A university field club surveys farmland for buried remains with a two-sensor caesium magnetometer. Walking it is slow, and the walker's steel spoils readings. The club wants a four-wheeled rover that carries the magnetometer along lanes unattended, logs field and position, and serves its teaching workshop between surveys. The workshop has a lathe, a mill and a small folder, buys in cutting and printing, and will build ten rovers a year for itself and sister clubs.

The rover carries the club's instrument: a console 80 × 280 × 150 mm (1.6 kg), two sensors Ø60 × 150 mm (0.68 kg together) and two 12 V batteries 151 × 94 × 65 mm (2.6 kg each). Each sensor's tilt must be adjustable by hand. The drive runs on the club's 7.2 V stick packs. Ground is short grass and dusty stubble, in dry weather.

| Need | Target |
|---|---|
| Mass ready to survey | 18.34 kg, of which 8.34 kg survey payload |
| Size ready to survey | within 1.6 × 0.6 × 1.1 m high |
| Sensors to any motor | at least 0.9 m |
| Sensors above ground | at least 0.7 m |
| Between sensor centres | at least 0.25 m |
| Survey speed | 2 m/s |
| Slope, on grass | 10° |
| Turn into next lane | 0.8 m over, no reversing |
| One wheel on a stone, others grounded | 25 mm |
| Ground clearance | 40 mm |
| Run on one charge | 40 min |
| Stop from 2 m/s | within 1 m of the command; by itself if the link is lost |
| Cost to make, without instrument, computer and navigation | €6,000 |

---

**Where the sensors can go**

The sensors must be 0.9 m from any motor, and that shapes everything else. An upright mast fails on height. The body's cooling fan reaches up to 305 mm, so even above the tail, 400 mm behind the fan, a sensor's underside would be at 1.11 m, over the limit. A level boom from a roof at 0.49 m misses the 0.7 m height. So the boom slopes forward and up at 24.5°, with a crossbar 1,004 mm ahead of the rover's centre and 953 mm above ground.

The boom is 25.4 × 1.6 mm 6061 tube, 1,290 mm long, held in two pinch saddles 227 mm apart, one on the roof and one on a shelf behind it. I estimate 1.2 kg at the crossbar, including sensors. With the tube's own weight, that puts about 12.5 N m on the roof saddle. The section modulus is 670 mm³, so a 3 g bump gives 37,500 / 670 = 56 MPa, which is low for 6061-T6. Stiffness decides: the head sags about 9 mm at rest. A 19 mm tube of the same wall has 0.39 of the second moment and would sag about 23 mm. An A-frame under the roof takes the boom's side load down to the bulkhead.

Each sensor's clamp turns on the crossbar to tilt it. A brass cap screw in the bar stands in a slot of the clamp and ends the tilt at 90° forward and 30° back. Turned right up, a sensor would reach 1.16 m, over the height limit; turned further back, it could come just inside 0.9 m of the fan.

The tee, clamp arms and sensor rings are printed nylon, and their screws and inserts are brass, so nothing magnetic sits beside a sensor. The front motor gets a wrap of 0.35 mm electrical steel.

The boom and head pull forward with about 1.4 kg m about the rover's centre. The console across the tail and the batteries on side trays give back 1.6 × 0.24 + 5.2 × 0.075 = 0.77 kg m. The rest shifts the centre of mass about 30 mm forward, against 165 mm to the front axle.

**Turning in 0.8 m**

My mass tally is 20.9 kg, over the limit. I size for it: 205 N, 51 N a wheel.

Skid steering needs no steering parts, but its wheels scrub. With a friction of 0.7, turning on the spot takes 4 × 51 × 0.7 × 0.165 = 24 N m, or about 5.5 N m at each side's wheels, at every lane end. Front steering at 27° turns in 330 / tan 27° = 648 mm, so the next lane would be 1.30 m over. Steering both axles halves that to about 324 mm, a 0.65 m lane before scrub, so both axles steer and are built alike.

Each axle has one servo, a spring servo saver, a drag link and a tie rod. If the drive holds the wheels, each kingpin needs 0.7 × 51 × 0.038 = 1.4 N m. Through a 24 mm horn and 33 mm arm, that is 2.0 N m for both, against the servo's 3.2 N m peak and 1.1 N m rating. Such turns must be brief; a rolling wheel needs less.

**Driving through a 160 mm wheel**

On 10° of grass, with a rolling coefficient of 0.08, the rover needs 36 + 16 = 52 N, or 2.1 N m an axle. A 2,700 rpm/V brushless motor gives 0.0035 N m/A. At 25 A, 30:1 and 85 % efficiency, that is 2.2 N m, with 5.8 N m at 65 A. Free speed is 2,700 × 7.2 / 30 = 648 rpm, or 5.4 m/s, so 2 m/s is a setting.

The 30:1 is two spur stages, 18:54 and 18:63, and a 14:40 bevel pair. One spur stage of 10.5 from the same 18-tooth pinion would need a 189-tooth wheel, 113 mm across at module 0.6. On the axle's centre line it would hang to 23 mm above ground. Two stages keep the gearbox compact and put the motor above the differential.

The cost aim decides the bevels: a hobby truck's ring and pinion, with differential gears to match, come hardened, and we turn only the case, lid and shafts. The open differential gives each half shaft 2.9 N m at peak. Its 5 mm neck then sees 118 MPa in shear, modest for tempered 42CrMo4.

In a 3 g bump a wheel carries 154 N, 14.4 mm outside the outer bearing's middle. With 13.2 mm between bearings, the outer one takes 320 N, against a static rating of about 0.6 kN for the 8 × 16 size.

**Keeping four wheels down**

Independent wishbones would need two arms and a second shaft joint at every wheel, and the middle would sink in a bump. A solid axle keeps its clearance. Each hangs on four links and two coil-over shocks. The upper links are level, so body roll doesn't steer. The shocks stand 114 mm apart with 10 mm of stroke, so one wheel can rise 340 × 10 / 114 = 30 mm above its mate. At 13.6 N/mm the four springs resist roll with 4 × 13.6 × 57² = 177 N m/rad, which steadies the boom.

**The body, for ten a year**

Ten rovers pay for no press tools, so the structure is laser-cut 5052 sheet, 1.5 to 3 mm, folded where it must be stiff. One chassis plate serves both sides, turned half round; its ends form the shock towers. Floor and deck join phenolic side panels through four 8 mm square rails. The axles' housings, tubes, brackets, forks and knuckles are milled or turned from 6061. Forty rims a year suit nylon powder printing.

**Power, leads and stopping**

Two packs in parallel drive the motors and servos. Two in series feed the computer at 14.4 V through a smaller plug, so the voltages can't be swapped. All four stay in and charge through the open front bay. Fuses sit at the packs. Leads cross the floor, deck and bulkhead in rubber grommets and hang in loops to the axles; the sensor cables run down the boom, strapped near its middle.

At any stop, a relay on each motor shorts its windings, which brakes without supply. The button stands on the shelf's rear corner, clear for a palm. Braking force falls with speed from 2 × 5.8 / 0.08 = 145 N, so the distance is 20.9 × 2² / 145 = 0.58 m. On a lost link the watchdog releases the relays after 0.1 s, which adds 0.2 m; half a second would add up to 1 m, 1.58 m in all.

**Building and servicing it**

The differential drops into its housing first; then the tubes go in from each side with their bearings. The shocks go on before the forks block the driver. The chassis gets its packs and axles, then floor, sides, deck and cage. The boom goes on last, after the batteries and console that balance it, and slides out forward once its end cap is off, two pinch screws are loose and its cables are free.

**Check against the brief**

Two changes called for below are not in the model yet: the lighter batteries, and the spring-applied brakes with the fuses moved to make room for them.

- Mass: missed. 20.9 kg estimated against 18.34 kg; the added brackets and trays are the cost of carrying this instrument. Before release the club must say whether lithium iron phosphate batteries, about 0.8 kg each, may replace its lead ones. That gives 20.9 − 3.6 = 17.3 kg, with the centre of mass (1.4 − 0.5) / 17.3 = 52 mm forward instead of 30 mm. The new brakes below add to this, so the first rover must be weighed.
- Size: met, 1.40 × 0.51 × 0.99 m with the clamps hanging. At the worst sensor swing and tilt that the stops allow, it is 1.54 m long, 0.54 m wide and 1.04 m high.
- Sensors to motors: met, 1.02 m to the fan as set, 0.99 m at the lowest swing with the clamps hanging and 0.91 m with a clamp turned back to its stop.
- Sensor height: met, 0.79 m as set, 0.75 m at the lowest swing and tilt.
- Sensor spacing: met, 0.30 m at the closest swing; the stop screws keep the clamps at the bar's ends.
- Tilt by hand: met; the clamps turn on the crossbar, 90° forward and 30° back.
- Instrument and 7.2 V packs: met; all have their places, the 80 mm console in an 85 mm cradle and the 151 mm batteries between stops 153 mm apart.
- Unattended lanes and logging: not shown. The console and the GPS-fed inertial unit are wired to the computer, but the software that steers and logs must still be written and tried over measured lanes.
- Survey speed: met on the level, 2 m/s out of 5.4 m/s free; missed down a 10° slope, where the stop allows only 1.5 m/s. The club has yet to be asked if that will do; if not, the new brakes need at least 2.9 N m an axle.
- 10° slope: to be tested. 2.1 N m needed against 2.2 N m rated is thin. There is no holding brake, so the rover creeps on a slope and must be parked across it. Before release, a spring-applied brake on each gearbox, tried on a slope, must replace the shorting: 2.5 N m an axle gives 63 N against the slope's 36 N. The fuses must move to make room for the front one, as only 17 mm lie between them and its gearbox. If both coils draw over 10 W, the run time falls under 40 minutes.
- Lane turn: to be tested. It is 0.65 m by the mean steering angle, but to roll freely round so near a centre the inner wheels would need about 41°, so scrub widens the turn toward the 0.8 m limit.
- Stone: met, 30 mm. A tyre at full lock then clears its tray by an estimated 6 mm, to be tried on the first rover.
- Clearance: to be tested, 46 mm under the lower link screws, before the tyre squashes. If it squashes more than 6 mm under load, the foam insert must be firmer.
- Run time: to be tested. About 47 Wh feeds some 60 W of drive and another 47 Wh feeds 54 W of computer load, so roughly 45 minutes.
- Stop: missed downhill, on the level to be tested. The first grip is 0.7 g, which can lift the rear wheels; the front axle alone then brakes at 0.35 g and the distance grows. On a lost link the stop takes 0.58 + 0.2 = 0.78 m while all four wheels grip; the watchdog must be timed with the link cut and tried for false stops at full range. Down 10° the slope pulls with 36 − 16 = 20 N and the shorted motors hold back 72.5 N for each m/s, so the rover creeps on at 0.28 m/s and never stops. That needs the new brakes: their 63 N makes 20.9 × 2² / (2 × 63) + 0.2 = 0.86 m on level ground. Down 10° only 63 − 36 + 16 = 43 N would slow the rover and it would take 1.17 m from 2 m/s, so downhill the controller holds it to 1.5 m/s: 20.9 × 1.5² / (2 × 43) + 0.15 = 0.70 m. With the lighter batteries 63 N and 14 N of rolling drag are 0.45 g, which lifts no wheel if the centre of mass is under (165 − 52) / 0.45 = 251 mm; its height must be measured before the brakes are chosen.
- Dust: to be tested. The wheel bearings are sealed; the front bay is open, and the fan draws from it without a filter. If a run in stubble leaves dust on the computer, the fan's grille needs one.
- Cost: not costed. Bought gears, tool-free sheet parts and two like axles serve it, but parts, cutting, printing and workshop hours must be priced against the €6,000 before the first ten are ordered.

design.py (build123d, millimetres) builds the pieces and their assembly, and ends with product, the parts list, where each made piece names the folder of its shop programs. Its other words: bodies: what moves as one, the first standing still; joins: how the copies of a body hold; joints: a tree, each at 0 in the pose drawn; stops: copies that meet at the end of a range; loops: pins that close a linkage; couples: gears, screws, belts and cables; rolls: how it runs on the floor; springs: their two ends; cables: drawn only; order: each copy with the way it comes from, and how far; show: about six seconds of the product at work; along: threaded on before the wire is fixed; yearly: how many are made in a year; spec: the ratings, loads, sizes and flows of such a product; drives: what moves each axis; tools: tool points with their payload. Part 1 of 5:

FILE: design.py
"""Four-wheel-drive, four-wheel-steered survey rover with a magnetometer boom.

x runs rearward, y to the rover's right, z up. Each axle has a frame of its own: its origin is the middle of the
differential and its x points to the middle of the rover. The rear axle is the front one turned half round.
"""

import math

from build123d import *


# ---- Stance
WHEELBASE, TRACK = 330, 340
TYRE_D, TYRE_W = 160, 45
AXLE_Z = TYRE_D / 2
REAR_STEER = -19
STEER_LOCK = 40
LOCK_STOP = 31.5  # of the inner wheel, where its knuckle meets the fork; the drive joint is free to 34
BUMP, DROOP = 7.5, 2.5  # at the shock, from the laden height; with its axle crossed a wheel travels 30

# ---- Holes and fits
CLEAR = {2.9: 3.2, 3: 3.4, 4: 4.5, 5: 5.5}  # clearance holes
PITCH = {3: 0.5, 4: 0.7, 5: 0.8}
PILOT = 2.3  # for 2.9 tapping screws
CLINCH = {3: 4.2, 4: 5.4}  # holes for self-clinching nuts and standoffs
PLAY = 0.05  # on the diameter of a slip or running fit
BUSH_PRESS, GEAR_PRESS, PIN_PRESS = 0.03, 0.02, 0.02  # a bought pin's interference comes off its reamer
SLIDE_FIT = 0.02  # of a ground seat or a pin that is pushed in by hand
PLUG_GRIP = 0.04
END_PLAY = 0.15  # of a shaft between two bearings
EDGE = 0.3  # lead-in
THROUGH = 400
BEND_R = {2: 2, 3: 4}  # inside, by thickness
BEARINGS = {"685": (5, 11, 5, 6.9), "688": (8, 16, 5, 10.6), "6800": (10, 19, 5, 12.9)}  # bore, outside, width, inner ring
SEATS = {size: outside - 0.015 for size, (_, outside, _, _) in BEARINGS.items()}  # N7
BEARING_W, FLANGE_D, FLANGE_T = 5, 18, 1.1  # the flange is that of a sealed F688-2RS

# ---- Wheel
RIM_D, RIM_SEAT_D, RIM_WALL, RIM_LIP = 120, 115, 2, 1.5
RIM_RIBS, RIM_DOME, RIM_LINE = 6, 3, (0.8, 0.4)  # a fine line runs over each rib: width, depth
RIM_BOSS_D, NUT_WELL_D = 30, 13
TYRE_WALL, TREAD_DEPTH, TREAD_BLOCKS, TREAD_GAP, SHOULDER_R = 2.5, 1.5, 30, 3.5, 10
TREAD_RIB = 15  # between the two ring grooves
SIDEWALL_RIB_R, SIDEWALL_RIB = 66, (2, 0.8)
HEX_AF = 17  # hobby wheel hexagon

# ---- Axle end, measured outward from the kingpin
KINGPIN_Y = 132
WHEEL_Y = TRACK / 2 - KINGPIN_Y
KNUCKLE_W, KNUCKLE_H, KNUCKLE_SLOT, KNUCKLE_NOSE = 24, 34, 19, 7
BARREL_FROM, BARREL_TO = 9, 25
ARM_T, TIE_BALL, DRAG_BALL = 6, (-42, 10), (-32, 7.5)
HUB_FROM, HUB_TO, HUB_PIN_Y, NUT_Y, STUB_END = BARREL_TO + FLANGE_T + END_PLAY, 37, 32, 44, 52
STOP_FACE = (7.5, 12.5)  # where the knuckle's horn lies on the fork's throat, from its middle
CUP_D, CUP_BORE, CUP_MOUTH, CUP_FLOOR, SLOT_FLOOR = 16, 9.5, -4.5, 4, 5.5  # the floor leaves the half shaft 0.5 to float
CUP_FLARE_D, CUP_FLARE = 12.2, 2.1
JOINT_PIN_D, JOINT_SLOT, HUB_PIN_D = 2.5, 3, 2.5
FORK_BACK, FORK_THROAT, FORK_W, FORK_GAP, FORK_EAR = -32, -18, 26, 36, 4.8
KINGPIN_D, KINGPIN_L, BUSH_D, BUSH_FLANGE = 4, 6, 6, 0.9
FORK_SCREW_Y = -27

# ---- Axle centre
HOUSING_Y, HOUSING_Z, HOUSING_CROWN_Y, HOUSING_END_Z = 40, 31, 20, 17
HOUSING_OUT, HOUSING_IN = -17, 33
WAIST_FROM, WAIST_Y, WAIST_HALF = -5, 25, 16  # behind the cover's threads the housing follows its pocket and its tube seats
POCKET_W, POCKET_H, POCKET_R, POCKET_FLOOR = 44, 55, 6.5, 27
COVER_T, COVER_DOME, COVER_WALL = 3, 12.5, 2
COVER_SCREWS = [(y, z) for y in (-30, 30) for z in (-16, 16)]
TUBE_D, TUBE_SEAT_D, TUBE_COLLAR_D, TUBE_COLLAR, TUBE_BORE = 20, 24, 28, 3, 13
TUBE_END = KINGPIN_Y + FORK_THROAT
SHAFT_D, SHAFT_END_D, SHAFT_NECK_D, SHAFT_FLATS, SHAFT_START = 8, 6, 5, 4.5, 4
SHANK_D, SHAFT_SEAT = 7, (TUBE_END - 8, KINGPIN_Y - 11)
BRACKET_T = 12
BRACKET_Y = HOUSING_Y + BRACKET_T / 2
BRACKET_TOP, BRACKET_BOTTOM, BRACKET_OUT = 26, -22, -30
BRACKET_BOLTS = [(25, -8), (25, 9)]
SERVO_PLATE_SCREWS = (-25, -15)
SHOCK_FOOT, UPPER_FOOT, LOWER_FOOT_X = (0, 18), (25, 62), 13

# ---- Differential and gearbox
BEVEL_MODULE, CROWN_TEETH, PINION_TEETH, BEVEL_FACE = 1.25, 40, 14, 7.5
DIFF_MODULE, SIDE_TEETH, PLANET_TEETH, DIFF_FACE = 1, 16, 10, 3
CASE_D, CASE_BORE, CASE_ROOM, CASE_BACK, GASKET_T = 33, 21, 9.5, 14.5, 0.5
CASE_LIP = CASE_ROOM + 0.5
CASE_PCD, CROSS_PIN_D = 27, 3
SHIM_T, SIDE_SHIM_D, PLANET_SHIM_D, PLANET_SEAT = 0.5, 12, 6, (12, 3, -3.5)  # the planets' flat seats: width, corner radius, floor
FLATS_TO = CASE_ROOM - SHIM_T  # with the shaft floated outward they stay 0.8 short of the O-ring's line
LID_T, CROWN_BORE, PINION_BACK, PINION_SHAFT_FROM, PINION_THREAD = 1.5, 16, 27, 20, 9
JOURNAL_FROM = CASE_BACK + 1
SHAFT_STEP, HUB_BORE = JOURNAL_FROM + BEARING_W + 0.3, SHAFT_D + 0.03
SEAL_SEAT_D, SEAL_SEAT = 8.5, 1.9
FIRST_MODULE, MOTOR_TEETH, COUNTER_TEETH = 0.6, 18, 54
SECOND_MODULE, LAY_TEETH, MAIN_TEETH = 0.8, 18, 63
BACKLASH = 0.06  # off each wheel
LAY_Z = SECOND_MODULE * (LAY_TEETH + MAIN_TEETH) / 2
MOTOR_Z = LAY_Z + FIRST_MODULE * (MOTOR_TEETH + COUNTER_TEETH) / 2
RATIO = COUNTER_TEETH / MOTOR_TEETH * MAIN_TEETH / LAY_TEETH * CROWN_TEETH / PINION_TEETH
TORQUE_PER_AMP, RATED_AMPS, PEAK_AMPS, EFFICIENCY = 0.0035, 25, 65, 0.85  # N m, of a 2,700 rpm/V motor
PLATE_T, LAND, BOSS_D, BOSS_TOP, SPIGOT_D = 5, 1, 22, 12, 24  # heights above the housing's face
SPIGOT_L = HOUSING_IN - PINION_BACK - FLANGE_T  # its bearing holds the bevel pinion at its mounting distance
PLATE_FACE = PLATE_T + LAND
ROOM_LOW_R, ROOM_HIGH_R, GEARBOX_WALL = 27.5, 17.5, 2.5
ROOM_TOP, LAY_TOP, MAIN_TOP = 24, 29, 30
PLATE_SCREWS = [(y, z) for y in (-17, 17) for z in (-14, 14)]
GEARBOX_SCREWS = [(y, z) for sign in (-1, 1) for y, z in ((sign * 21, -27), (sign * 24, 50))]
GEARBOX_FLANGE = 6
COUNTER_FROM, COUNTER_W, MAIN_FROM, MAIN_W, MAIN_HUB_D, MAIN_PIN_AT = 7, 6, 14.5, 8, 16, 26
COUNTER_HOLES, COUNTER_HOLE_D, COUNTER_PCD = 6, 6, 19
MOTOR_D, MOTOR_L, MOTOR_SHAFT_D, MOTOR_SHAFT_L, MOTOR_BOSS_D, MOTOR_HOLES = 36, 50, 3.175, 15, 13, 25  # 540-size motor face
PINION_FROM, PINION_HUB_D, PINION_HUB_L, PINION_W, PINION_BORE = 2.5, 9, 5, 6, 3.2
FOIL_T, FOIL_PLAY, FOIL_BACK, FOIL_GAP = 0.35, 0.05, 1, 6  # the gap between its taped ends is in degrees

# ---- Steering servo, standard size with a 25-tooth spline
SERVO_X, SERVO_PLATE_T, SERVO_PLATE_OUT = -46, 3, -63
SERVO_L, SERVO_W, SERVO_AXIS, SERVO_UP, SERVO_DOWN = 40.4, 20, 10.1, 10, 26.7
SERVO_EARS, SERVO_EAR_T, SERVO_HOLES = 54.5, 2.5, (49.5, 10)
SERVO_MID = SERVO_AXIS - SERVO_L / 2
SERVO_Z = BRACKET_TOP + SERVO_PLATE_T + SERVO_EAR_T
SPLINE_D, SPLINE_TOP, HORN_R, HORN_T = 5.9, 15.4, 24, 5

# ---- Links and shocks
ROD_ENDS = {3: (8, 4.6, 12, 4), 5: (10, 7.5, 14, 5)}  # by bore: ball, its collars, eye, the eye's width; the shocks hang on M5
BALL_HALF, EYE_SHANK_D, EYE_REACH, EYE_THREAD = 5, 7, 18, 11
ROD_D, ROD_STUD = 7, 10
LINK_L, LINK_RISE, LOWER_HEAD_Y = 125, 20, 16
OUTER_Y = HOUSING_Y + BRACKET_T + BALL_HALF
LOWER_FOOT = Vector(LOWER_FOOT_X, BRACKET_Y, BRACKET_BOTTOM - BALL_HALF)
LOWER_HEAD = Vector(LOWER_FOOT_X + math.sqrt(LINK_L**2 - LINK_RISE**2 - (BRACKET_Y - LOWER_HEAD_Y) ** 2), LOWER_HEAD_Y, LOWER_FOOT.Z + LINK_RISE)
UPPER_HEAD = Vector(UPPER_FOOT[0] + LINK_L, OUTER_Y, UPPER_FOOT[1])  # level links: the roll axis is level, 84 above ground, and roll doesn't steer
SHOCK_L = 100  # between the eyes, under load
SHOCK_BODY_D, SHOCK_BODY_L, SHOCK_THREAD, SHOCK_THREAD_L, SHOCK_BORE, SHOCK_ROOF = 15.5, 38, 16, 16, 11, 3
GLAND_THREAD, GLAND_L, GLAND_FLANGE, PISTON_T, SHOCK_ROD_D, BLEED_PCD = 12, 10, 4, 5, 4, 7.5
SEAL_D, SEAL_T, RETAINER_D, RETAINER_T, RETAINER_L = 8, 2.5, 10.5, 1, 2.5  # the rod seal and the ring that shuts it in
SEAL_POCKET = RETAINER_L + SEAL_T + 0.2
SPANNER, GLAND_FLATS, BODY_FLATS = 14, 3, (36, 42)
GLAND_RING, GLAND_RING_SEAT_D, GLAND_RING_SEAT = 10.5, 13, 2  # the O-ring lies in the thread's relief, squeezed 18%
GLAND_LEAD, GLAND_LEAD_ANGLE = 1.2, 20  # the seat's mouth is wider than the O-ring
GLAND_AT = EYE_REACH + SHOCK_BODY_L  # these run down from the top eye
PISTON_AT = GLAND_AT - GLAND_L - RETAINER_T - DROOP - PISTON_T
SEAT_THREAD = 4
SEAT_AT, SEAT_T, COLLAR_AT, COLLAR_T, COLLAR_D = SHOCK_L - EYE_REACH, 2, 25, 5, 23
SHOCK_ROD_L = SEAT_AT + ROD_STUD - PISTON_AT
BUFFER_D, BUFFER_T = 11, 2
SEAT_SPIGOT = SEAT_AT - SEAT_T - BUFFER_T - GLAND_AT - GLAND_FLANGE - BUMP
# 13.6 N/mm: 177 N m a radian against roll, of which the high body and the leaning shocks take 35; a 5 degree slope leans the body 1.4 more
SPRING_D, SPRING_WIRE, SPRING_COILS = 23, 3, 6.5
SPRING_L = SEAT_AT - SEAT_T - COLLAR_AT - COLLAR_T
SPRING_FREE = SPRING_L + 3  # 40 N a corner; it stays seated at full droop

# ---- Chassis
FLOOR_Z, SKIN_T, SHEET_T, PLATE_GAUGE = 206, 1.5, 2, 3
CHASSIS_Y, CHASSIS_END, CHASSIS_FLANGE_Y = HOUSING_Y + BRACKET_T, 176, 29
SKID_T, SKID_HALF, SKID_WAIST, SKID_NECK = 6, 68, 48, 33
SKID_Z = AXLE_Z + LOWER_HEAD.Z + BALL_HALF
CHASSIS_SCREW_Y, CHASSIS_TOP_SCREWS, CHASSIS_LOW_SCREWS = 36, (-100, 100), (-15, 15)
SPACER_AT, SPACER_D, POST_THREAD = (112, 190), 8, 14
SHOCK_TOP_Z = AXLE_Z + SHOCK_FOOT[1] + SHOCK_L
TOWER_UNDER, TOWER_REACH, TOWER_GUSSET = 14, 13, 14  # from the top eye: the tower's lower edge passes round the shock's body
LINK_ROOM = 9  # over an upper link, which swings in under the plate's edge on a crossed axle
PACK_L, PACK_W, PACK_H, STRAP_X, STRAP_W, STRAP_T = 135, 46, 24, 58, 10, 1.2  # six sub-C cells; they are charged in place
PACK_STOP_W, PACK_STOP_SCREWS = 46, (-17, 17)
PACK_FUSE, PACK_FUSE_HOLES, PACK_FUSE_Z = (40, 14, 12), 32, (15, 31, 47)  # on the front stop, above the battery plate's underside

# ---- Enclosure
RAIL, RAIL_FROM, RAIL_TO, RAIL_Y = 8, -178, 188, 107
BODY_Y, BODY_LOW, BODY_TOP, BODY_NOSE = RAIL_Y + RAIL / 2, FLOOR_Z + SKIN_T, 323, -190
DECK_Z = BODY_TOP + SKIN_T
LOW_ROW, TOP_ROW = BODY_LOW + RAIL / 2, BODY_TOP - RAIL / 2
SIDE_Y = BODY_Y + SHEET_T
NOSE_SCREW, STEP_SCREWS, TRAY_TOP_SCREWS, TRAY_LOW_SCREWS, TAIL_SCREW = -168, (-143, -98), (-12, 38), (-65, 38, 128), 174
RAIL_SIDE_HOLES = sorted({NOSE_SCREW, *STEP_SCREWS, *TRAY_TOP_SCREWS, *TRAY_LOW_SCREWS, TAIL_SCREW})
RAIL_TOP_HOLES = (-125, -40, 70, 160)
PANEL_UNIT, PANEL_UNIT_HOLES = (-80, 247), 32
STEP_L, STEP_H = 64, 14
BULKHEAD_X, BULKHEAD_Y, BULKHEAD_FLANGE = -132, 99, 17
BULKHEAD_FEET, BULKHEAD_HEADS = [(-121, -20), (-121, 20)], [(-121, -80), (-121, 80)]
FAN_AT, FAN, FAN_T, FAN_HOLES, GUARD_T = (-60, 285), 40, 10, 32, 3
SWITCH_AT, RELAY_AT, FUSES_AT = [(72, 285), (50, 285)], (-64, 236), (10, 272)
RELAY, REAR_RELAY_AT = (56, 30, 28), (60, -80)  # the rear motor's hangs under the floor
SOCKET_AT, SOCKET, SOCKET_FLANGE, SOCKET_HOLES, PACK_PLUG = [(y, 236) for y in (59, 75, 91)], (16, 9, 10), (34, 14, 5), 25, (16, 8, 16)  # XT60
COMPUTER_SOCKET, COMPUTER_PLUG, COMPUTER_POLES = (10.2, 6, 10), (10.2, 5.2, 12), 5  # XT30 for 14.4 V: no plug enters a socket of the other voltage
SOCKETS = [("Pack", SOCKET), ("Pack", SOCKET), ("Computer", COMPUTER_SOCKET)]
WAY_D, GROMMET_BORE, GROMMET_D, GROMMET_LIP = 25, 19, 30, 2
BULKHEAD_WAYS = [(36, 236), (-8, 236), (-22, 303)]
FLOOR_WAYS, DECK_WAYS = [(-157, 28), (-157, -28), (-20, -80), (-14, 4)], [(-90, 45), (12, -45), (125, 10)]
COMPUTER_X, COMPUTER, STANDOFF_D, STANDOFF_H = 98, 170, 5.4, 8
COMPUTER_HOLES = [(-74.8, -78.7), (-52, 78.8), (80.1, -78.7), (80.1, 78.8)]  # Mini-ITX, from the board's middle
BOARD_AT, BOARD_L, BOARD_W, BOARD_R, BOARD_T, BOARD_HOLES = (-68, -30), 80, 60, 2, 1.6, (72, 52)
BOARD_PLUGS, PLUG_H = {"supply": (-33, 14), "stop": (-33, 1), "relays": (-33, -13), "front servo": (-14, -22), "rear controller": (-4, -22), "rear servo": (6, -22),
                       "front controller": (16, -22), "computer": (33, 8), "sonars": (22, 22)}, 9
DISK_AT, DISK_HOLES = (-46, 56), [(x, y) for x in (-36, 40.6) for y in (-30.85, 30.85)]  # SFF-8201, its socket toward the bulkhead
DISK, DISK_LIFT, DISK_PLUG, DISK_PLUG_Y = (100, 70, 9.5), 4, (16, 44, 8), 5
CONTROLLER_AT = (-119, 80)
RECEIVER_AT, BRIDGE_AT, INERTIAL_AT, UNIT_HOLES = (-30, 45), (-45, -45), (88, -52), 40
LINK_FUSE_AT, FUSE_HOLDER = (174, 0), (40, 14, 16)

# ---- Trays, console and bumper
TRAY_Z, TRAY_FROM, TRAY_TO, TRAY_Y, TRAY_LIP = 184, -78, 141, 219, 13
TRAY_BAND, TRAY_POST, TRAY_TOP, TRAY_TAB, TRAY_NOSE = 220, (-42, 65), 335, 55, -113
LEAD_L, LEAD_W, LEAD_H, LEAD_X, LEAD_Y, TIE_X, TIE_W, TIE_SLOT_Z = 151, 94, 65, 75, 166, 108, 4.8, FLOOR_Z - 2
LEAD_PLAY, LEAD_STOP_W, LEAD_STOP_H, TRAY_WINDOW = 1, 30, 14, (72, 66)  # a tab before and a flange behind each battery
ANGLE_FROM, ANGLE_BACK, ANGLE_IN, ANGLE_PAST, ANGLE_SCREW_Y = 158, 195, 86, 21, 96
CONSOLE_X, CONSOLE_Z, CONSOLE, CONSOLE_HOLES = 240, 188, (80, 280, 150), (24, 160)
CRADLE_BACK, CRADLE_LIP_TOP, CRADLE_WING = 284, 240, 142
BUMPER_Z, BUMPER_D, BUMPER_BALL_Y, TENNIS_D = 222, 20, 193, 67
BLOCK_L, BLOCK_H, BLOCK_W, BLOCK_Y, BLOCK_SCREWS = 30, 34, 22, 131, 26
BUMPER_X = CRADLE_BACK + BLOCK_L / 2
WHIP_AT, WHIP_L = (262, -107), 80

# ---- Cage, display and antennas
ROOF_Z, ROOF_FROM, ROOF_TO, ROOF_Y = 491, -124, 56, 88
CAGE_LOW_Y, CAGE_HIGH_Y, CAGE_BAND, STRUT_W, WAIST_Z = 95, 72, 10, 6, 388
CAGE_FOOT, CAGE_HEAD = (-138, 174), (-84, 50)
ROOF_SCREWS, ROOF_SCREW_Y = (-74, -24), 82
ROOF_TOP = ROOF_Z + PLATE_GAUGE
BRACE_FOOT_X, BRACE_HEAD_X, BRACE_FLANGE, BRACE_W, BRACE_SCREWS = -112, -80, 16, 15, [(-71, -27), (-71, 27)]
SHELF_TOP, SHELF_FROM, SHELF_TO, SHELF_Y = 400, 32, 166, 76
STOP_AT, STOP_EAR, STOP_BUSH_D, STOP_HEAD_D, STOP_DEPTH = (196, 70), 20, 22, 40, 45  # on the shelf's right rear corner, clear for a palm from above
POSTS = [(x, y) for x in (44, 154) for y in (-64, 64)]
DISPLAY_AT, DISPLAY_LEAN, DISPLAY = (-157, 0, 376), 17, (186, 118, 26)
SCREEN, DISPLAY_HOLES = (160, 94), [(-20, 35), (20, 35)]
FRONT_PLATE_W, FRONT_PLATE, FRONT_SCREWS, FRONT_STANDOFF = 60, (-47, -6), [(u, v) for u in (-12, 12) for v in (-14, -33)], 20
MOUNT_W, MOUNT_TOP, MOUNT_FOOT, MOUNT_SCREWS = 56, 50, 46, [(-106, -22), (-106, 22)]
SONAR_L, SONAR_H, SONAR_HOLES, HOLDER_T, HOLDER_H, HOLDER_SCREWS = 43, 20, [(-19, 7.5), (19, -7.5)], 10, 27, 20  # SRF08
TRANSDUCER_D, TRANSDUCER_L, TRANSDUCER_PITCH, SONAR_UP = 16, 12, 21, 15.5
SIDE_SONAR, SONAR_SPLAY, MID_SONAR_X = (-159, 66), 45, -173
MASCOT_AT, MASCOT_D = (-159, -120, 449), 46
GPS_AT, GPS_DISC_D, GPS_D, GPS_H, GPS_HOLES = (8, 50), 120, 68, 11, 36
PLY, STAND_H, STAND_SPAN, STAND_TAB, STAND_PLATE = 4, 116, 60, (2, 30), (-24, 40)  # the last two from the antenna's axis
MAST_AT, MAST_H, MAST_DISC_D = (135, -38), 108, 56

# ---- Boom and sensor head
BOOM_ANGLE, BOOM_L, BOOM_D, BOOM_WALL, BOOM_START = 24.5, 1290, 25.4, 1.6, 16  # lengths run down the boom from the crossbar
HEAD_AT = Vector(-1004, 0, 953)
BOOM_WAY = Vector(math.cos(math.radians(BOOM_ANGLE)), 0, -math.sin(math.radians(BOOM_ANGLE)))
BUTTON_HOLES, STRAP_AT, CAP_SCREW_AT = (232, 293, 1207), 586, BOOM_START + BOOM_L - 10
SADDLE_RISE, SADDLE_W, SADDLE_L, SADDLE_TOP, SADDLE_SCREWS, SLIT = 27, 36, 20, 27, 24, 1.5
CROSSBAR_L, SENSOR_Y = 330, 152.5
TEE_NOSE, TEE_NOSE_D, TEE_ARM, TEE_ARM_D, TEE_NECK_D, TEE_SOCKET, TEE_SOCKET_D, TEE_BORE = 40, 33, 38, 35, 31, (32, 72), 40, 25.7
TEE_SCREW_AT, SOCKET_SCREW_AT, CROSSBAR_SCREW_Y = 24, 52, 28
ARM_W, ARM_R, ARM_FACE, ARM_BACK, ARM_DROP, ARM_HOLES, ARM_SLIT = 25, 19, 8, 30, 64, (-37, -54), 3
TILT, TILT_SCREW_D, TILT_SLOT = (-30, 90), 5.5, 6  # a clamp's turn, back and forward; its stop screw's head and the slot round it
SENSOR_D, SENSOR_L, SENSOR_GRIP, SLEEVE_AT, SLEEVE_TIP = 60, 150, 28, 20, 75
RING_D, RING_W, RING_AHEAD, RING_OFFSET, RING_TIP, RING_SLIT_X, RING_SLIT, RING_PINCH = 70, 22, 35, 52, 75, 18, 2.5, 66
CABLE_D = 6
ACCESS_D = 8  # for a driver

TOP = (Align.CENTER, Align.CENTER, Align.MAX)
BASE = (Align.CENTER, Align.CENTER, Align.MIN)
X, Y, Z = Vector(1, 0, 0), Vector(0, 1, 0), Vector(0, 0, 1)


# ================================================================ Drawing aids


def place(origin, z=Z, x=None):
    """The location at origin whose z, and x if given, point those ways."""
    return Plane(origin=Vector(origin), x_dir=x, z_dir=z).location


def outline(points, radius=0, plane=Plane.XY):
    """A sketch through points; a point's third number is its own corner radius."""
    with BuildSketch(plane) as sketch:
        Polygon(*[p[:2] for p in points], align=None)
        for p in points:
            if r := p[2] if len(p) > 2 else radius:
                fillet(sketch.vertices().sort_by_distance((*p[:2], 0))[0], r)
    face = sketch.sketch.face()
    return face if face.normal_at().dot(plane.z_dir) > 0 else -face


def half_section(*points):
    """(radius, height) points, to be revolved about z."""
    return outline(points, plane=Plane.XZ)


def mirrored(points):
    """The right half of an outline, completed about its second axis."""
    return [*points, *[(-p[0], *p[1:]) for p in reversed(points)]]


def strip(points, t, plane):
    """The section of a bent sheet: points run along one face, the metal lies to their left."""
    path, r = [Vector(p) for p in points], BEND_R[t]
    ways = [(b - a).normalized() for a, b in zip(path, path[1:])]
    near, far = [], []
    for p, before, after in zip(path, [ways[0], *ways], [*ways, ways[-1]]):
        q = p + Z.cross(before + after) * (t / (1 + before.dot(after)))
        turn = before.cross(after).Z
        radii = (0, 0) if abs(turn) < 1e-6 else (r + t, r) if turn > 0 else (r, r + t)
        near.append((p.X, p.Y, radii[0]))
        far.append((q.X, q.Y, radii[1]))
    return outline(near + far[::-1], plane=plane)


def egg(low_r, high_r, rise):
    """Two circles, one above the other, and the tangents between them."""
    lean = math.asin((low_r - high_r) / rise)
    a, b, c, d = mirrored([(low_r * math.cos(lean), low_r * math.sin(lean)), (high_r * math.cos(lean), rise + high_r * math.sin(lean))])
    with BuildSketch() as sketch:
        with BuildLine():
            Line(a, b)
            ThreePointArc(b, (0, rise + high_r), c)
            Line(c, d)
            ThreePointArc(d, (0, -low_r), a)
        make_face()
    return sketch.sketch


def holes(d, points, depth=THROUGH, plane=Plane.XY):
    """Holes in the part that is being built, at points of a plane and square to it."""
    with Locations(*[plane.location * Pos(*p) for p in points]):
        Hole(d / 2, depth)


def lead_in(d, plane, at=(0, 0)):
    """The chamfer at the mouth of a bore that opens in a plane, toward its normal."""
    with Locations(plane.location * Pos(*at)):
        Cone(d / 2 - EDGE, d / 2 + EDGE, 2 * EDGE, align=TOP, mode=Mode.SUBTRACT)


def stud(d, pitch, shoulder, tip):
    """(radius, height) from the relief at a shoulder to the chamfered tip of a thread."""
    r, root, out = d / 2, d / 2 - 0.65 * pitch, math.copysign(1, tip - shoulder)
    relief = shoulder + out * math.ceil(4 * pitch) / 2
    return [(root, shoulder), (root, relief), (r, relief), (r, tip - out * (r - root)), (root, tip)]


def grid(centre, pitch):
    return [(centre[0] + i * pitch[0] / 2, centre[1] + k * pitch[1] / 2) for i in (-1, 1) for k in (-1, 1)]


def pair(centre, pitch):
    return [(centre[0] + i * pitch / 2, centre[1]) for i in (-1, 1)]


def flank(module, teeth, backlash, addendum=1.0, pressure=20):
    """Root, start of the involute, its middle and tip of a tooth's flank, as (radius, half the tooth's angle)."""
    r, alpha = module * teeth / 2, math.radians(pressure)
    base, root, tip = r * math.cos(alpha), r - (addendum + 0.25) * module, r + addendum * module
    involute = lambda a: math.tan(a) - a
    half = lambda q: (math.pi * module / 2 - backlash) / (2 * r) + involute(alpha) - involute(math.acos(min(base / q, 1)))
    low = max(base, root)
    return [(q, half(q)) for q in (root, low, (low + tip) / 2, tip)]


def spur_teeth(module, teeth, z):
    """The section of a spur wheel at height z, with a tooth on its x axis."""
    root, low, middle, tip = flank(module, teeth, BACKLASH)
    at = lambda point, side, k: (point[0] * math.cos(a := 2 * math.pi * k / teeth + side * point[1]), point[0] * math.sin(a), z)
    edges = []
    for k in range(teeth):
        edges += [Edge.make_three_point_arc(*(at(p, side, k) for p in (low, middle, tip))) for side in (-1, 1)]
        edges += [Edge.make_line(at(tip, -1, k), at(tip, 1, k)), Edge.make_line(at(root, 1, k), at(root, -1, k + 1))]
        if low[0] > root[0]:
            edges += [Edge.make_line(at(root, side, k), at(low, side, k)) for side in (-1, 1)]
    return Face(Wire(edges))


def bevel_cone(module, teeth, mate, face, addendum):
    """One tooth of a bevel gear whose apex is the origin, and the (radius, height) of its root at toe and heel."""
    cone, reach = math.atan2(teeth, mate), module * math.hypot(teeth, mate) / 2
    pitch_r, toe = module * teeth / 2 / math.cos(cone), 1 - face / reach
    along, across = Vector(math.sin(cone), 0, math.cos(cone)), Vector(math.cos(cone), 0, -math.sin(cone))
    root, low, middle, tip = flank(module, teeth / math.cos(cone), 2 * BACKLASH * module, addendum, 22.5)
    side = [(root[0] - 0.3 * module, root[1]), *([low] if low[0] > root[0] else []), middle, tip]
    heel = [along * reach + across * (q * math.cos(a) - pitch_r) + Y * (q * math.sin(a)) for q, a in side + [(q, -a) for q, a in reversed(side)]]
    tooth = Solid.make_loft([Wire.make_polygon([p * k for p in heel]) for k in (toe, 1)], ruled=True)
    foot = along * reach + across * (root[0] - pitch_r)
    return tooth, [(foot.X * k, foot.Z * k) for k in (toe - 0.015, 1.015)]


def boom_place(s):
    """On the boom's axis, s from the crossbar; z runs down the boom and x points up from it."""
    return place(HEAD_AT + BOOM_WAY * s, BOOM_WAY, BOOM_WAY.cross(Y))


def saddle_along(seat_z):
    return (HEAD_AT.Z - seat_z - SADDLE_RISE) / -BOOM_WAY.Z


def saddle_screws(seat_z):
    x = (HEAD_AT + BOOM_WAY * saddle_along(seat_z)).X - SADDLE_RISE * math.tan(math.radians(BOOM_ANGLE))
    return [(x, -SADDLE_SCREWS / 2), (x, SADDLE_SCREWS / 2)]


SIDE = Plane.XZ  # sketches seen from the rover's left: (x, z)
FAR_SIDE, UNDER = Plane.ZX, Plane.YX
DISPLAY_PLANE = Plane(origin=DISPLAY_AT, x_dir=-Y, z_dir=(-math.cos(math.radians(DISPLAY_LEAN)), 0, math.sin(math.radians(DISPLAY_LEAN))))
SONAR_PLACES = [  # each holder's foot: its z points away from the deck, its x the way the sonar looks
    *[Pos(SIDE_SONAR[0], side * SIDE_SONAR[1], DECK_Z) * Rot(0, 0, 180 - side * SONAR_SPLAY) for side in (-1, 1)],
    place((MID_SONAR_X, 0, BODY_TOP), -Z, -X),
]
HOLDER_FEET = [(-HOLDER_T / 2, side * HOLDER_SCREWS / 2) for side in (-1, 1)]
BULKHEAD_PLANE = Plane(origin=(BULKHEAD_X, 0, 0), x_dir=Y, z_dir=X)  # (y, z), on its front face
STAND_SCREWS = [(GPS_AT[0] + x, GPS_AT[1] + y) for x, y in pair((0, 0), GPS_HOLES)]
CLIP_AT = (-2, -66)


# ================================================================ Wheels


def make_rim():
    """About z, the tyre's middle plane at z = 0 and the dish outward at +z."""
    seat, half, inner = RIM_SEAT_D / 2, TYRE_W / 2, RIM_SEAT_D / 2 - RIM_WALL
    boss = HUB_FROM + 2 - WHEEL_Y
    with BuildPart() as rim:
        revolve(half_section((inner, -half), (RIM_D / 2, -half), (RIM_D / 2, RIM_LIP - half), (seat, RIM_LIP - half), (seat, half - RIM_LIP),
                             (RIM_D / 2, half - RIM_LIP), (RIM_D / 2, half), (inner, half), (RIM_BOSS_D / 2, half + RIM_DOME), (0, half + RIM_DOME),
                             (0, boss), (RIM_BOSS_D / 2, boss), (RIM_BOSS_D / 2, half + RIM_DOME - RIM_WALL), (inner, half - RIM_WALL)), Axis.Z)
        rib = extrude(half_section((RIM_BOSS_D / 2 - 1, boss + 6), (inner + 1, half - 9), (inner + 1, half - 1), (RIM_BOSS_D / 2 - 1, half + RIM_DOME - 1)),
                      RIM_WALL / 2, both=True, mode=Mode.PRIVATE)
        with PolarLocations(0, RIM_RIBS):
            add(rib)
        (width, depth), top = RIM_LINE, half + RIM_DOME
        line = extrude(half_section((RIM_BOSS_D / 2, top - depth), (inner, half - depth), (inner, top + 1), (RIM_BOSS_D / 2, top + 1)), width / 2, both=True, mode=Mode.PRIVATE)
        with PolarLocations(0, RIM_RIBS):
            add(line, mode=Mode.SUBTRACT)
        with BuildSketch(Plane.XY.offset(boss)):
            RegularPolygon(HEX_AF / 2 + 0.1, 6, major_radius=False)  # 17 mm wheel hexagon
        extrude(amount=HUB_TO - WHEEL_Y - boss, mode=Mode.SUBTRACT)
        with Locations((0, 0, half + RIM_DOME)):
            CounterBoreHole(CLEAR[5] / 2, NUT_WELL_D / 2, half + RIM_DOME + WHEEL_Y - NUT_Y)
    return rim.part


def tyre_section(inset, bead):
    half, r = TYRE_W / 2 - RIM_LIP - inset, TYRE_D / 2 - inset - TREAD_DEPTH * (inset > 0)
    return half_section((bead, -half), (r, -half, SHOULDER_R - inset), (r, half, SHOULDER_R - inset), (bead, half))


def make_tyre():
    half = TYRE_W / 2
    with BuildPart() as tyre:
        revolve(tyre_section(0, RIM_SEAT_D / 2), Axis.Z)
        r = TYRE_D / 2 - TREAD_DEPTH
        groove = extrude(half_section((r, 0), (r, half - RIM_LIP - 1, SHOULDER_R - 1), (r - SHOULDER_R, half - RIM_LIP - 1), (r - SHOULDER_R, half), (r + 3, half), (r + 3, 0)),
                         TREAD_GAP / 2, both=True, mode=Mode.PRIVATE)
        with PolarLocations(0, TREAD_BLOCKS):
            add(groove, mode=Mode.SUBTRACT)
        with PolarLocations(0, TREAD_BLOCKS, 180 / TREAD_BLOCKS):  # the two rows of blocks are staggered
            add(Rot(180, 0, 0) * groove, mode=Mode.SUBTRACT)
        for z in (-TREAD_RIB / 2, TREAD_RIB / 2):
            revolve(half_section((r + 0.5, z - 1), (r + 3, z - 1), (r + 3, z + 1), (r + 0.5, z + 1)), Axis.Z, mode=Mode.SUBTRACT)
        (width, height), wall = SIDEWALL_RIB, half - RIM_LIP
        for side in (-1, 1):
            revolve(half_section(*[(SIDEWALL_RIB_R + q, side * z) for q, z in mirrored([(width / 2, wall), (width / 4, wall + height)])]), Axis.Z)
        revolve(tyre_section(TYRE_WALL, RIM_SEAT_D / 2 - 1), Axis.Z, mode=Mode.SUBTRACT)
    return tyre.part


FOAM_W, FOAM_BORE = 25, 112  # the insert is stretched over the rim, between the tyre's shoulders


def make_foam_insert():
    with BuildPart() as foam:
        with BuildSketch():
            Circle(TYRE_D / 2 - TREAD_DEPTH - TYRE_WALL)
            Circle(FOAM_BORE / 2, mode=Mode.SUBTRACT)
        extrude(amount=FOAM_W)
    return foam.part


def make_wheel_hub():
    """About z, measured outward from the kingpin."""
    with BuildPart() as hub:
        with BuildSketch(Plane.XY.offset(HUB_FROM)):
            RegularPolygon(HEX_AF / 2, 6, major_radius=False)
        extrude(amount=HUB_TO - HUB_FROM)
        revolve(half_section((0, HUB_FROM), (5, HUB_FROM), (5, HUB_FROM + 1), (10, HUB_FROM + 1), (10, HUB_TO - 2), (8, HUB_TO), (0, HUB_TO)), Axis.Z, mode=Mode.INTERSECT)
        Hole(HUB_BORE / 2, THROUGH)
        holes(HUB_PIN_D, [(0, HUB_PIN_Y)], plane=SIDE)
    return hub.part


def make_stub_axle():
    """About z, measured outward from the kingpin. The half shaft's pin lies along x in the slots of its hardened, greased cup."""
    cup, r, shoulder = CUP_D / 2, SHAFT_D / 2, BARREL_FROM - FLANGE_T
    with BuildPart() as stub:
        revolve(half_section((0, CUP_FLOOR), (CUP_BORE / 2, CUP_FLOOR), (CUP_BORE / 2, CUP_MOUTH + CUP_FLARE), (CUP_FLARE_D / 2, CUP_MOUTH), (cup - EDGE, CUP_MOUTH),
                             (cup, CUP_MOUTH + EDGE), (cup, shoulder - 0.5), (5, shoulder - 0.5), (5, shoulder), (r, shoulder), (r, HUB_TO - 1), (r - 0.5, HUB_TO - 0.5), (2.5, HUB_TO - 0.5),
                             (2.5, STUB_END - 0.5), (2, STUB_END), (0, STUB_END)), Axis.Z)
        with Locations((0, 0, SLOT_FLOOR)):
            Box(2 * CUP_D, JOINT_SLOT, CUP_D, align=TOP, mode=Mode.SUBTRACT)
        holes(HUB_PIN_D - PIN_PRESS, [(0, HUB_PIN_Y)], plane=Plane.YZ)
    return stub.part


def drive_flats(end):
    """Two flats on the shaft that is being built, from its low end up to a height."""
    with Locations(*[(x, y, end) for x, y in pair((0, 0), SHAFT_FLATS + 2)]):
        Box(2, SHAFT_D, end, align=TOP, mode=Mode.SUBTRACT)


def flatted_bore(length):
    """The hole that takes those flats, in the gear that is being built."""
    with BuildSketch() as section:
        Circle(SHAFT_END_D / 2)
        with Locations(*pair((0, 0), SHAFT_FLATS + PLAY + 2)):
            Rectangle(2, SHAFT_END_D, mode=Mode.SUBTRACT)
    extrude(section.sketch, length, mode=Mode.SUBTRACT)


def make_half_shaft():
    """About z, measured from the middle of the differential. The pin lies along x in its ball end; only the short seat fits the tube's bearing."""
    r, shank, end, neck, step = (SHAFT_D - SLIDE_FIT) / 2, SHANK_D / 2, (SHAFT_END_D - PLAY) / 2, SHAFT_NECK_D / 2, SHAFT_STEP
    with BuildPart() as shaft:
        revolve(half_section((0, SHAFT_START), (end - 1, SHAFT_START), (end, SHAFT_START + 1), (end, step), (shank, step), (shank, SHAFT_SEAT[0] - 2), (r, SHAFT_SEAT[0]),
                             (r, SHAFT_SEAT[1]), (neck, KINGPIN_Y - 8), (neck, KINGPIN_Y - 3.6), (neck + 0.85, KINGPIN_Y - 2), (0, KINGPIN_Y - 2)), Axis.Z)
        with Locations((0, 0, KINGPIN_Y)):
            Sphere(SHAFT_D / 2 - 0.05)
        with Locations((0, 0, KINGPIN_Y + CUP_FLOOR - 0.5)):
            Box(SHAFT_D, SHAFT_D, 2, align=BASE, mode=Mode.SUBTRACT)
        holes(JOINT_PIN_D - PIN_PRESS, [(0, KINGPIN_Y)], plane=Plane.YZ)
        drive_flats(FLATS_TO)
    return shaft.part


def make_knuckle():
    """The kingpin is z, the wheel lies toward +y and the steering arm toward -x. The horn toward +x is the lock stop."""
    half, arm = KNUCKLE_W / 2, BALL_HALF
    horn = [tuple(Vector(x, FORK_THROAT).rotate(Axis.Z, LOCK_STOP))[:2] for x in STOP_FACE]
    with BuildPart() as knuckle:
        extrude(outline([(-KNUCKLE_NOSE, -KNUCKLE_NOSE, 5), (KNUCKLE_NOSE, -KNUCKLE_NOSE, 9), *[(*p, 1) for p in horn], (half, 2, 9), (half, BARREL_TO, 1),
                         (-half, BARREL_TO, 1), (-half, BARREL_FROM - 2, 3)]), KNUCKLE_H / 2, both=True)
        with Locations((0, BARREL_FROM - 15)):
            Box(2 * KNUCKLE_W, 30, KNUCKLE_SLOT, mode=Mode.SUBTRACT)
        extrude(outline([(1 - half, BARREL_FROM), (1 - half, BARREL_TO - 1), (-half, BARREL_TO - 1), (-half, BARREL_FROM + 11, 3.5), (TIE_BALL[0] - arm, TIE_BALL[1] + arm, 4), (TIE_BALL[0] - arm, TIE_BALL[1] - arm, 4),
                         (DRAG_BALL[0] + 3, DRAG_BALL[1] - arm, 4), (-half - 8, BARREL_FROM, 6)]), ARM_T / 2, both=True)
        holes(SEATS["688"], [(0, 0)], plane=SIDE)
        lead_in(SEATS["688"], SIDE.offset(-BARREL_FROM))
        lead_in(SEATS["688"], FAR_SIDE.offset(BARREL_TO))
        holes(3, [(0, 0), TIE_BALL, DRAG_BALL])
    return knuckle.part


def make_fork():
    """The kingpin is z; the axle tube comes from -y."""
    half, high = FORK_W / 2, FORK_GAP / 2 + FORK_EAR
    with BuildPart() as fork:
        extrude(outline([(-half, FORK_BACK, 2), (half, FORK_BACK, 2), (half, FORK_THROAT, 4), (5.5, 6.5, 5), (-5.5, 6.5, 5), (-half, FORK_THROAT, 4)]), high, both=True)
        with Locations((0, FORK_THROAT + 20)):
            Box(2 * FORK_W, 40, FORK_GAP, mode=Mode.SUBTRACT)
        holes(TUBE_D + PLAY, [(0, 0)], plane=SIDE)
        lead_in(TUBE_D + PLAY, SIDE.offset(-FORK_BACK))
        Hole(BUSH_D / 2)
        holes(CLEAR[3], [(0, FORK_SCREW_Y, -high)], high)
    return fork.part


def make_kingpin_bush():
    r, bore = (BUSH_D + BUSH_PRESS) / 2, (KINGPIN_D + PLAY) / 2
    with BuildPart() as bush:
        revolve(half_section((bore, -BUSH_FLANGE), (4.5, -BUSH_FLANGE), (4.5, 0), (r, 0), (r, FORK_EAR - EDGE), (r - EDGE, FORK_EAR), (bore, FORK_EAR)), Axis.Z)
    return bush.part


# ================================================================ Axle centre


def housing_outline(x, reach=HOUSING_Y):
    end = HOUSING_END_Z + (HOUSING_Y - reach) * (HOUSING_Z - HOUSING_END_Z) / (HOUSING_Y - HOUSING_CROWN_Y)
    return outline(mirrored([(HOUSING_CROWN_Y, -HOUSING_Z, 8), (reach, -end, 1), (reach, end, 1), (HOUSING_CROWN_Y, HOUSING_Z, 8)]), plane=Plane.YZ.offset(x))


def make_axle_housing():
    with BuildPart() as housing:
        extrude(housing_outline(HOUSING_OUT), HOUSING_IN - HOUSING_OUT)
        for y, z in grid((0, 0), (2, 2)):
            corner = [(WAIST_Y, WAIST_HALF, 6.5), (HOUSING_Y + 1, WAIST_HALF), (HOUSING_Y + 1, HOUSING_Z), (WAIST_Y, HOUSING_Z)]
            extrude(outline([(y * a, z * b, *r) for a, b, *r in corner], plane=Plane.YZ.offset(WAIST_FROM)), HOUSING_IN - WAIST_FROM, mode=Mode.SUBTRACT)
        with BuildSketch(Plane.YZ.offset(HOUSING_OUT)):
            RectangleRounded(POCKET_W, POCKET_H, POCKET_R)
        extrude(amount=POCKET_FLOOR - HOUSING_OUT, mode=Mode.SUBTRACT)
        holes(TUBE_SEAT_D, [(0, 0)], plane=SIDE)
        for side in (-1, 1):
            holes(TUBE_COLLAR_D + 0.4, [(0, 0)], TUBE_COLLAR, SIDE.offset(side * HOUSING_Y))
            holes(4, BRACKET_BOLTS, 12, SIDE.offset(side * HOUSING_Y))
        for face in (SIDE, FAR_SIDE):
            lead_in(TUBE_SEAT_D, face.offset(HOUSING_Y - TUBE_COLLAR))
        holes(SPIGOT_D, [(0, 0)], 8, Plane.YZ.offset(HOUSING_IN))
        lead_in(SPIGOT_D, Plane.YZ.offset(HOUSING_IN))
        holes(3, PLATE_SCREWS, 8, Plane.YZ.offset(HOUSING_IN))
        holes(3, COVER_SCREWS, 10, Plane.YZ.offset(HOUSING_OUT))
    return housing.part


def make_axle_cover():
    with BuildPart() as cover:
        extrude(housing_outline(HOUSING_OUT, HOUSING_Y - 4), -COVER_T)
        with BuildSketch(Plane.YZ.offset(HOUSING_OUT)):
            RectangleRounded(POCKET_W + 2 * COVER_WALL, POCKET_H + 2 * COVER_WALL, POCKET_R + COVER_WALL)
        extrude(amount=-COVER_DOME)
        with BuildSketch(Plane.YZ.offset(HOUSING_OUT)):
            RectangleRounded(POCKET_W, POCKET_H, POCKET_R)
        extrude(amount=COVER_WALL - COVER_DOME, mode=Mode.SUBTRACT)
        holes(CLEAR[3], COVER_SCREWS, plane=Plane.YZ)
    return cover.part


def make_axle_tube():
    """About z, measured from the middle of the differential; its two screw holes face +x."""
    seat, r, collar = (TUBE_SEAT_D - PLAY) / 2, TUBE_D / 2, HOUSING_Y - TUBE_COLLAR
    inner, outer, step = SEATS["6800"] / 2, SEATS["688"] / 2, JOURNAL_FROM + BEARING_W
    with BuildPart() as tube:
        revolve(half_section((inner + EDGE, JOURNAL_FROM), (seat - 0.5, JOURNAL_FROM), (seat, JOURNAL_FROM + 0.5), (seat, collar), (TUBE_COLLAR_D / 2, collar), (TUBE_COLLAR_D / 2, HOUSING_Y),
                             (r, HOUSING_Y), (r, TUBE_END - 0.5), (r - 0.5, TUBE_END), (outer + EDGE, TUBE_END), (outer, TUBE_END - EDGE), (outer, TUBE_END - BEARING_W),
                             (TUBE_BORE / 2, TUBE_END - BEARING_W), (TUBE_BORE / 2, step + 1), (inner - 2, step + 1), (inner - 2, step), (inner, step), (inner, JOURNAL_FROM + EDGE)), Axis.Z)
        holes(3, [(0, BRACKET_Y), (0, KINGPIN_Y + FORK_SCREW_Y)], r, Plane.YZ.offset(r))
    return tube.part


def make_link_bracket():
    """In the axle's frame, its middle plane at y = 0."""
    ear_x, ear_z = UPPER_FOOT
    with BuildPart() as bracket:
        extrude(outline([(BRACKET_OUT, BRACKET_TOP, 1), (BRACKET_OUT, 12, 3), (-17, 4, 6), (-15, BRACKET_BOTTOM, 8), (LOWER_FOOT_X + 6, BRACKET_BOTTOM, 2), (HOUSING_IN - 2, -13, 3),
                         (ear_x + 6, ear_z + 5, 4), (ear_x - 5, ear_z + 5, 4), (ear_x - 6, BRACKET_TOP, 6)], plane=SIDE), BRACKET_T / 2, both=True)
        holes(TUBE_D + PLAY, [(0, 0)], plane=SIDE)
        for face in (SIDE, FAR_SIDE):
            lead_in(TUBE_D + PLAY, face.offset(BRACKET_T / 2))
        holes(CLEAR[4], BRACKET_BOLTS, plane=SIDE)
        holes(5, [SHOCK_FOOT], plane=SIDE)
        holes(3, [UPPER_FOOT], plane=SIDE)
        holes(3, [(x, 0, BRACKET_TOP) for x in SERVO_PLATE_SCREWS], 10)
        holes(3, [(LOWER_FOOT_X, 0, BRACKET_BOTTOM)], 13)
        holes(CLEAR[3], [(0, 0, BRACKET_BOTTOM)], -BRACKET_BOTTOM)
    return bracket.part

def journal(side):
    """The half section of a differential's end, from its bore round to its back face."""
    r, bore, end = BEARINGS["6800"][0] / 2, SHAFT_END_D / 2, JOURNAL_FROM + BEARING_W
    shoulder = JOURNAL_FROM - END_PLAY * (side < 0)  # the teeth thrust the crown wheel against its own bearing
    points = [(SEAL_SEAT_D / 2, CASE_ROOM), (SEAL_SEAT_D / 2, CASE_ROOM + SEAL_SEAT), (bore, CASE_ROOM + SEAL_SEAT), (bore, end - EDGE), (bore + EDGE, end), (r - EDGE, end),
              (r, end - EDGE), (r, shoulder), (r + 1.2, shoulder), (r + 1.2, CASE_BACK)]
    return [(q, side * z) for q, z in points]


CASE_SCREWS = [(CASE_PCD / 2 * math.cos(math.radians(a)), CASE_PCD / 2 * math.sin(math.radians(a))) for a in range(45, 360, 90)]


def make_differential_case():
    """About z, open toward its lid at +z; the cross pin lies along y. It is filled with 10,000 cSt silicone oil."""
    r = CASE_D / 2
    with BuildPart() as case:
        revolve(half_section(*journal(-1), (r - 1, -CASE_BACK), (r, 1 - CASE_BACK), (r, CASE_LIP), (CASE_BORE / 2, CASE_LIP), (CASE_BORE / 2, -CASE_ROOM)), Axis.Z)
        width, corner, floor = PLANET_SEAT
        with BuildSketch(Plane.XY.offset(floor)):  # flat seats for the planets' thrust shims
            RectangleRounded(width, CASE_BORE, corner)
        extrude(amount=CASE_LIP - floor, mode=Mode.SUBTRACT)
        holes(CROSS_PIN_D - PIN_PRESS, [(0, 0)], plane=SIDE)
        holes(3, CASE_SCREWS, 9, Plane.XY.offset(CASE_LIP))
    return case.part


def make_case_gasket():
    with BuildPart() as gasket:
        with BuildSketch():
            Circle(CASE_D / 2)
            Circle(CASE_BORE / 2, mode=Mode.SUBTRACT)
        extrude(amount=GASKET_T)
        holes(CLEAR[3], CASE_SCREWS)
    return gasket.part


LID_FACE = CASE_LIP + GASKET_T


def make_differential_lid():
    """Its hub centres the crown wheel, whose four screws hold both to the case."""
    r, hub, spigot = CASE_D / 2, (CROWN_BORE - PLAY) / 2, (CASE_BORE - PLAY) / 2
    with BuildPart() as lid:
        revolve(half_section(*journal(1), (hub - EDGE, CASE_BACK), (hub, CASE_BACK - EDGE), (hub, LID_FACE + LID_T), (r, LID_FACE + LID_T), (r, LID_FACE), (spigot, LID_FACE),
                             (spigot, CASE_ROOM)), Axis.Z)
        holes(CLEAR[3], CASE_SCREWS)
    return lid.part


def make_crown_wheel():
    """The ring of a hobby truck's ring and pinion set."""
    tooth, (toe, heel) = bevel_cone(BEVEL_MODULE, CROWN_TEETH, PINION_TEETH, BEVEL_FACE, 0.9)
    bore, recess, web = CROWN_BORE / 2, CASE_D / 2 + EDGE, LID_FACE + LID_T
    with BuildPart() as crown:
        revolve(half_section((bore, web), (bore, CASE_BACK), (heel[0] - 1, CASE_BACK), (heel[0], CASE_BACK - 1), heel, toe, (recess, LID_FACE), (recess, web)), Axis.Z)
        with PolarLocations(0, CROWN_TEETH):
            add(tooth)
        with Locations(*[(*p, CASE_BACK) for p in CASE_SCREWS]):
            CounterSinkHole(CLEAR[3] / 2, 3.36, 6, 90)
    return crown.part


PINION_NOSE = PINION_SHAFT_FROM - 2


def make_bevel_pinion():
    """The pinion of that set: it sits on two flats, and a countersunk screw draws it on to the shaft's shoulder."""
    tooth, (toe, heel) = bevel_cone(BEVEL_MODULE, PINION_TEETH, CROWN_TEETH, BEVEL_FACE, 0.9)
    with BuildPart() as pinion:
        revolve(half_section((0, PINION_NOSE), (toe[0], PINION_NOSE), heel, (5, PINION_BACK - 0.5), (5, PINION_BACK), (0, PINION_BACK)), Axis.Z)
        with PolarLocations(0, PINION_TEETH, 180 / PINION_TEETH):
            add(tooth)
        flatted_bore(PINION_BACK)
        with Locations(place((0, 0, PINION_NOSE), -Z)):
            CounterSinkHole(1.5, 3.36, 2, 90)
    return pinion.part


def make_pinion_shaft():
    """About z, measured from the middle of the differential. The main wheel's pin slides through it."""
    r, nose, start, end = (SHAFT_D - SLIDE_FIT) / 2, (SHAFT_END_D - PLAY) / 2, PINION_SHAFT_FROM, HOUSING_IN + MAIN_TOP - 1
    with BuildPart() as shaft:
        revolve(half_section((0, start), (nose - EDGE, start), (nose, start + EDGE), (nose, PINION_BACK), (r, PINION_BACK), (r, end - 0.5), (r - 0.5, end), (0, end)), Axis.Z)
        drive_flats(PINION_BACK)
        holes(3, [(0, 0, start)], PINION_THREAD)
        holes(HUB_PIN_D + SLIDE_FIT, [(0, HOUSING_IN + MAIN_PIN_AT)], plane=Plane.YZ)
    return shaft.part


def make_side_gear():
    tooth, (toe, heel) = bevel_cone(DIFF_MODULE, SIDE_TEETH, PLANET_TEETH, DIFF_FACE, 0.8)
    back = CASE_ROOM - SHIM_T - 0.1
    with BuildPart() as gear:
        revolve(half_section((0, toe[1]), toe, heel, (heel[0], heel[1] + 1), (5.5, CASE_ROOM - 2), (5.5, back), (0, back)), Axis.Z)
        with PolarLocations(0, SIDE_TEETH):
            add(tooth)
        flatted_bore(CASE_ROOM)
        with Locations((0, 0, back)):  # lead-in for the half shaft
            Cone(SHAFT_FLATS / 2, SHAFT_END_D / 2 + EDGE, 0.5, align=TOP, mode=Mode.SUBTRACT)
    return gear.part


def make_planet_gear():
    tooth, (toe, heel) = bevel_cone(DIFF_MODULE, PLANET_TEETH, SIDE_TEETH, DIFF_FACE, 0.8)
    back = CASE_BORE / 2 - SHIM_T - 0.1
    with BuildPart() as gear:
        revolve(half_section((0, toe[1]), toe, heel, (PLANET_SHIM_D / 2, back), (0, back)), Axis.Z)
        with PolarLocations(0, PLANET_TEETH, 180 / PLANET_TEETH):
            add(tooth)
        Hole((CROSS_PIN_D + PLAY) / 2)
    return gear.part


# ================================================================ Gearbox: z runs from the housing's face to the middle of the rover, y up


def gearbox_outline(z):
    wide, high = ROOM_LOW_R + GEARBOX_WALL + 0.5, MOTOR_Z + ROOM_HIGH_R + GEARBOX_WALL + 0.5
    return outline(mirrored([(25, -wide - 1, 5), (wide, -8, 20), (wide, 8, 20), (28, MOTOR_Z, 8), (12, high, 14)]), plane=Plane.XY.offset(z))


def make_gear_plate():
    with BuildPart() as plate:
        extrude(gearbox_outline(0), PLATE_T)
        extrude(egg(ROOM_LOW_R - PLAY, ROOM_HIGH_R - PLAY, MOTOR_Z), PLATE_FACE)  # the land that locates the cover
        Cylinder(BOSS_D / 2, BOSS_TOP, align=BASE)
        Cylinder((SPIGOT_D - PLAY) / 2, SPIGOT_L, align=TOP)
        Hole(SEATS["688"] / 2)
        with Locations((0, LAY_Z, PLATE_FACE)):
            CounterBoreHole(4, SEATS["685"] / 2, BEARING_W)
        lead_in(SEATS["688"], Plane.XY.offset(BOSS_TOP))
        lead_in(SEATS["688"], UNDER.offset(SPIGOT_L))
        lead_in(SEATS["685"], Plane.XY.offset(PLATE_FACE), (0, LAY_Z))
        holes(MOTOR_BOSS_D, [(0, MOTOR_Z)])
        holes(CLEAR[3], PLATE_SCREWS + pair((0, MOTOR_Z), MOTOR_HOLES))
        holes(3, GEARBOX_SCREWS)
    return plate.part


def make_gear_cover():
    with BuildPart() as cover:
        extrude(gearbox_outline(PLATE_T), GEARBOX_FLANGE)
        extrude(Pos(0, 0, PLATE_T) * egg(ROOM_LOW_R + GEARBOX_WALL, ROOM_HIGH_R + GEARBOX_WALL, MOTOR_Z), ROOM_TOP + 2 - PLATE_T)
        extrude(Pos(0, 0, ROOM_TOP) * egg(MAIN_HUB_D / 2 + 4, 8, LAY_Z), MAIN_TOP + 2 - ROOM_TOP)
        extrude(egg(ROOM_LOW_R, ROOM_HIGH_R, MOTOR_Z), ROOM_TOP, mode=Mode.SUBTRACT)
        Cylinder(MAIN_HUB_D / 2 + 2, MAIN_TOP, align=BASE, mode=Mode.SUBTRACT)
        with Locations((0, LAY_Z)):
            Cylinder(SEATS["685"] / 2, LAY_TOP, align=BASE, mode=Mode.SUBTRACT)
            Cylinder(4, MAIN_TOP, align=BASE, mode=Mode.SUBTRACT)
        lead_in(SEATS["685"], UNDER.offset(-ROOM_TOP), (LAY_Z, 0))
        holes(CLEAR[3], GEARBOX_SCREWS)
    return cover.part


def make_motor_pinion():
    with BuildPart() as pinion:
        with Locations((0, 0, PINION_FROM)):
            Cylinder(PINION_HUB_D / 2, PINION_HUB_L, align=BASE)
        extrude(spur_teeth(FIRST_MODULE, MOTOR_TEETH, PINION_FROM + PINION_HUB_L), PINION_W, Z)
        Hole(PINION_BORE / 2)
        holes(3, [(0, PINION_FROM + PINION_HUB_L / 2)], 5, Plane.YZ.offset(5))
    return pinion.part


def make_layshaft():
    r, seat, low, high = BEARINGS["685"][0] / 2, (SHAFT_D + GEAR_PRESS) / 2, PLATE_FACE, ROOM_TOP - END_PLAY
    collar = COUNTER_FROM + COUNTER_W
    with BuildPart() as shaft:
        revolve(half_section((0, low - BEARING_W), (r - EDGE, low - BEARING_W), (r, low - BEARING_W + EDGE), (r, low), (r + 0.8, low), (r + 0.8, COUNTER_FROM), (seat - EDGE, COUNTER_FROM),
                             (seat, COUNTER_FROM + EDGE), (seat, collar), (5.5, collar), (5.5, ROOM_TOP - 1), (r + 0.8, ROOM_TOP - 1), (r + 0.8, high), (r, high),
                             (r, LAY_TOP - EDGE), (r - EDGE, LAY_TOP), (0, LAY_TOP)), Axis.Z)
        extrude(spur_teeth(SECOND_MODULE, LAY_TEETH, MAIN_FROM - 0.5), MAIN_W + 1, Z)
    return shaft.part
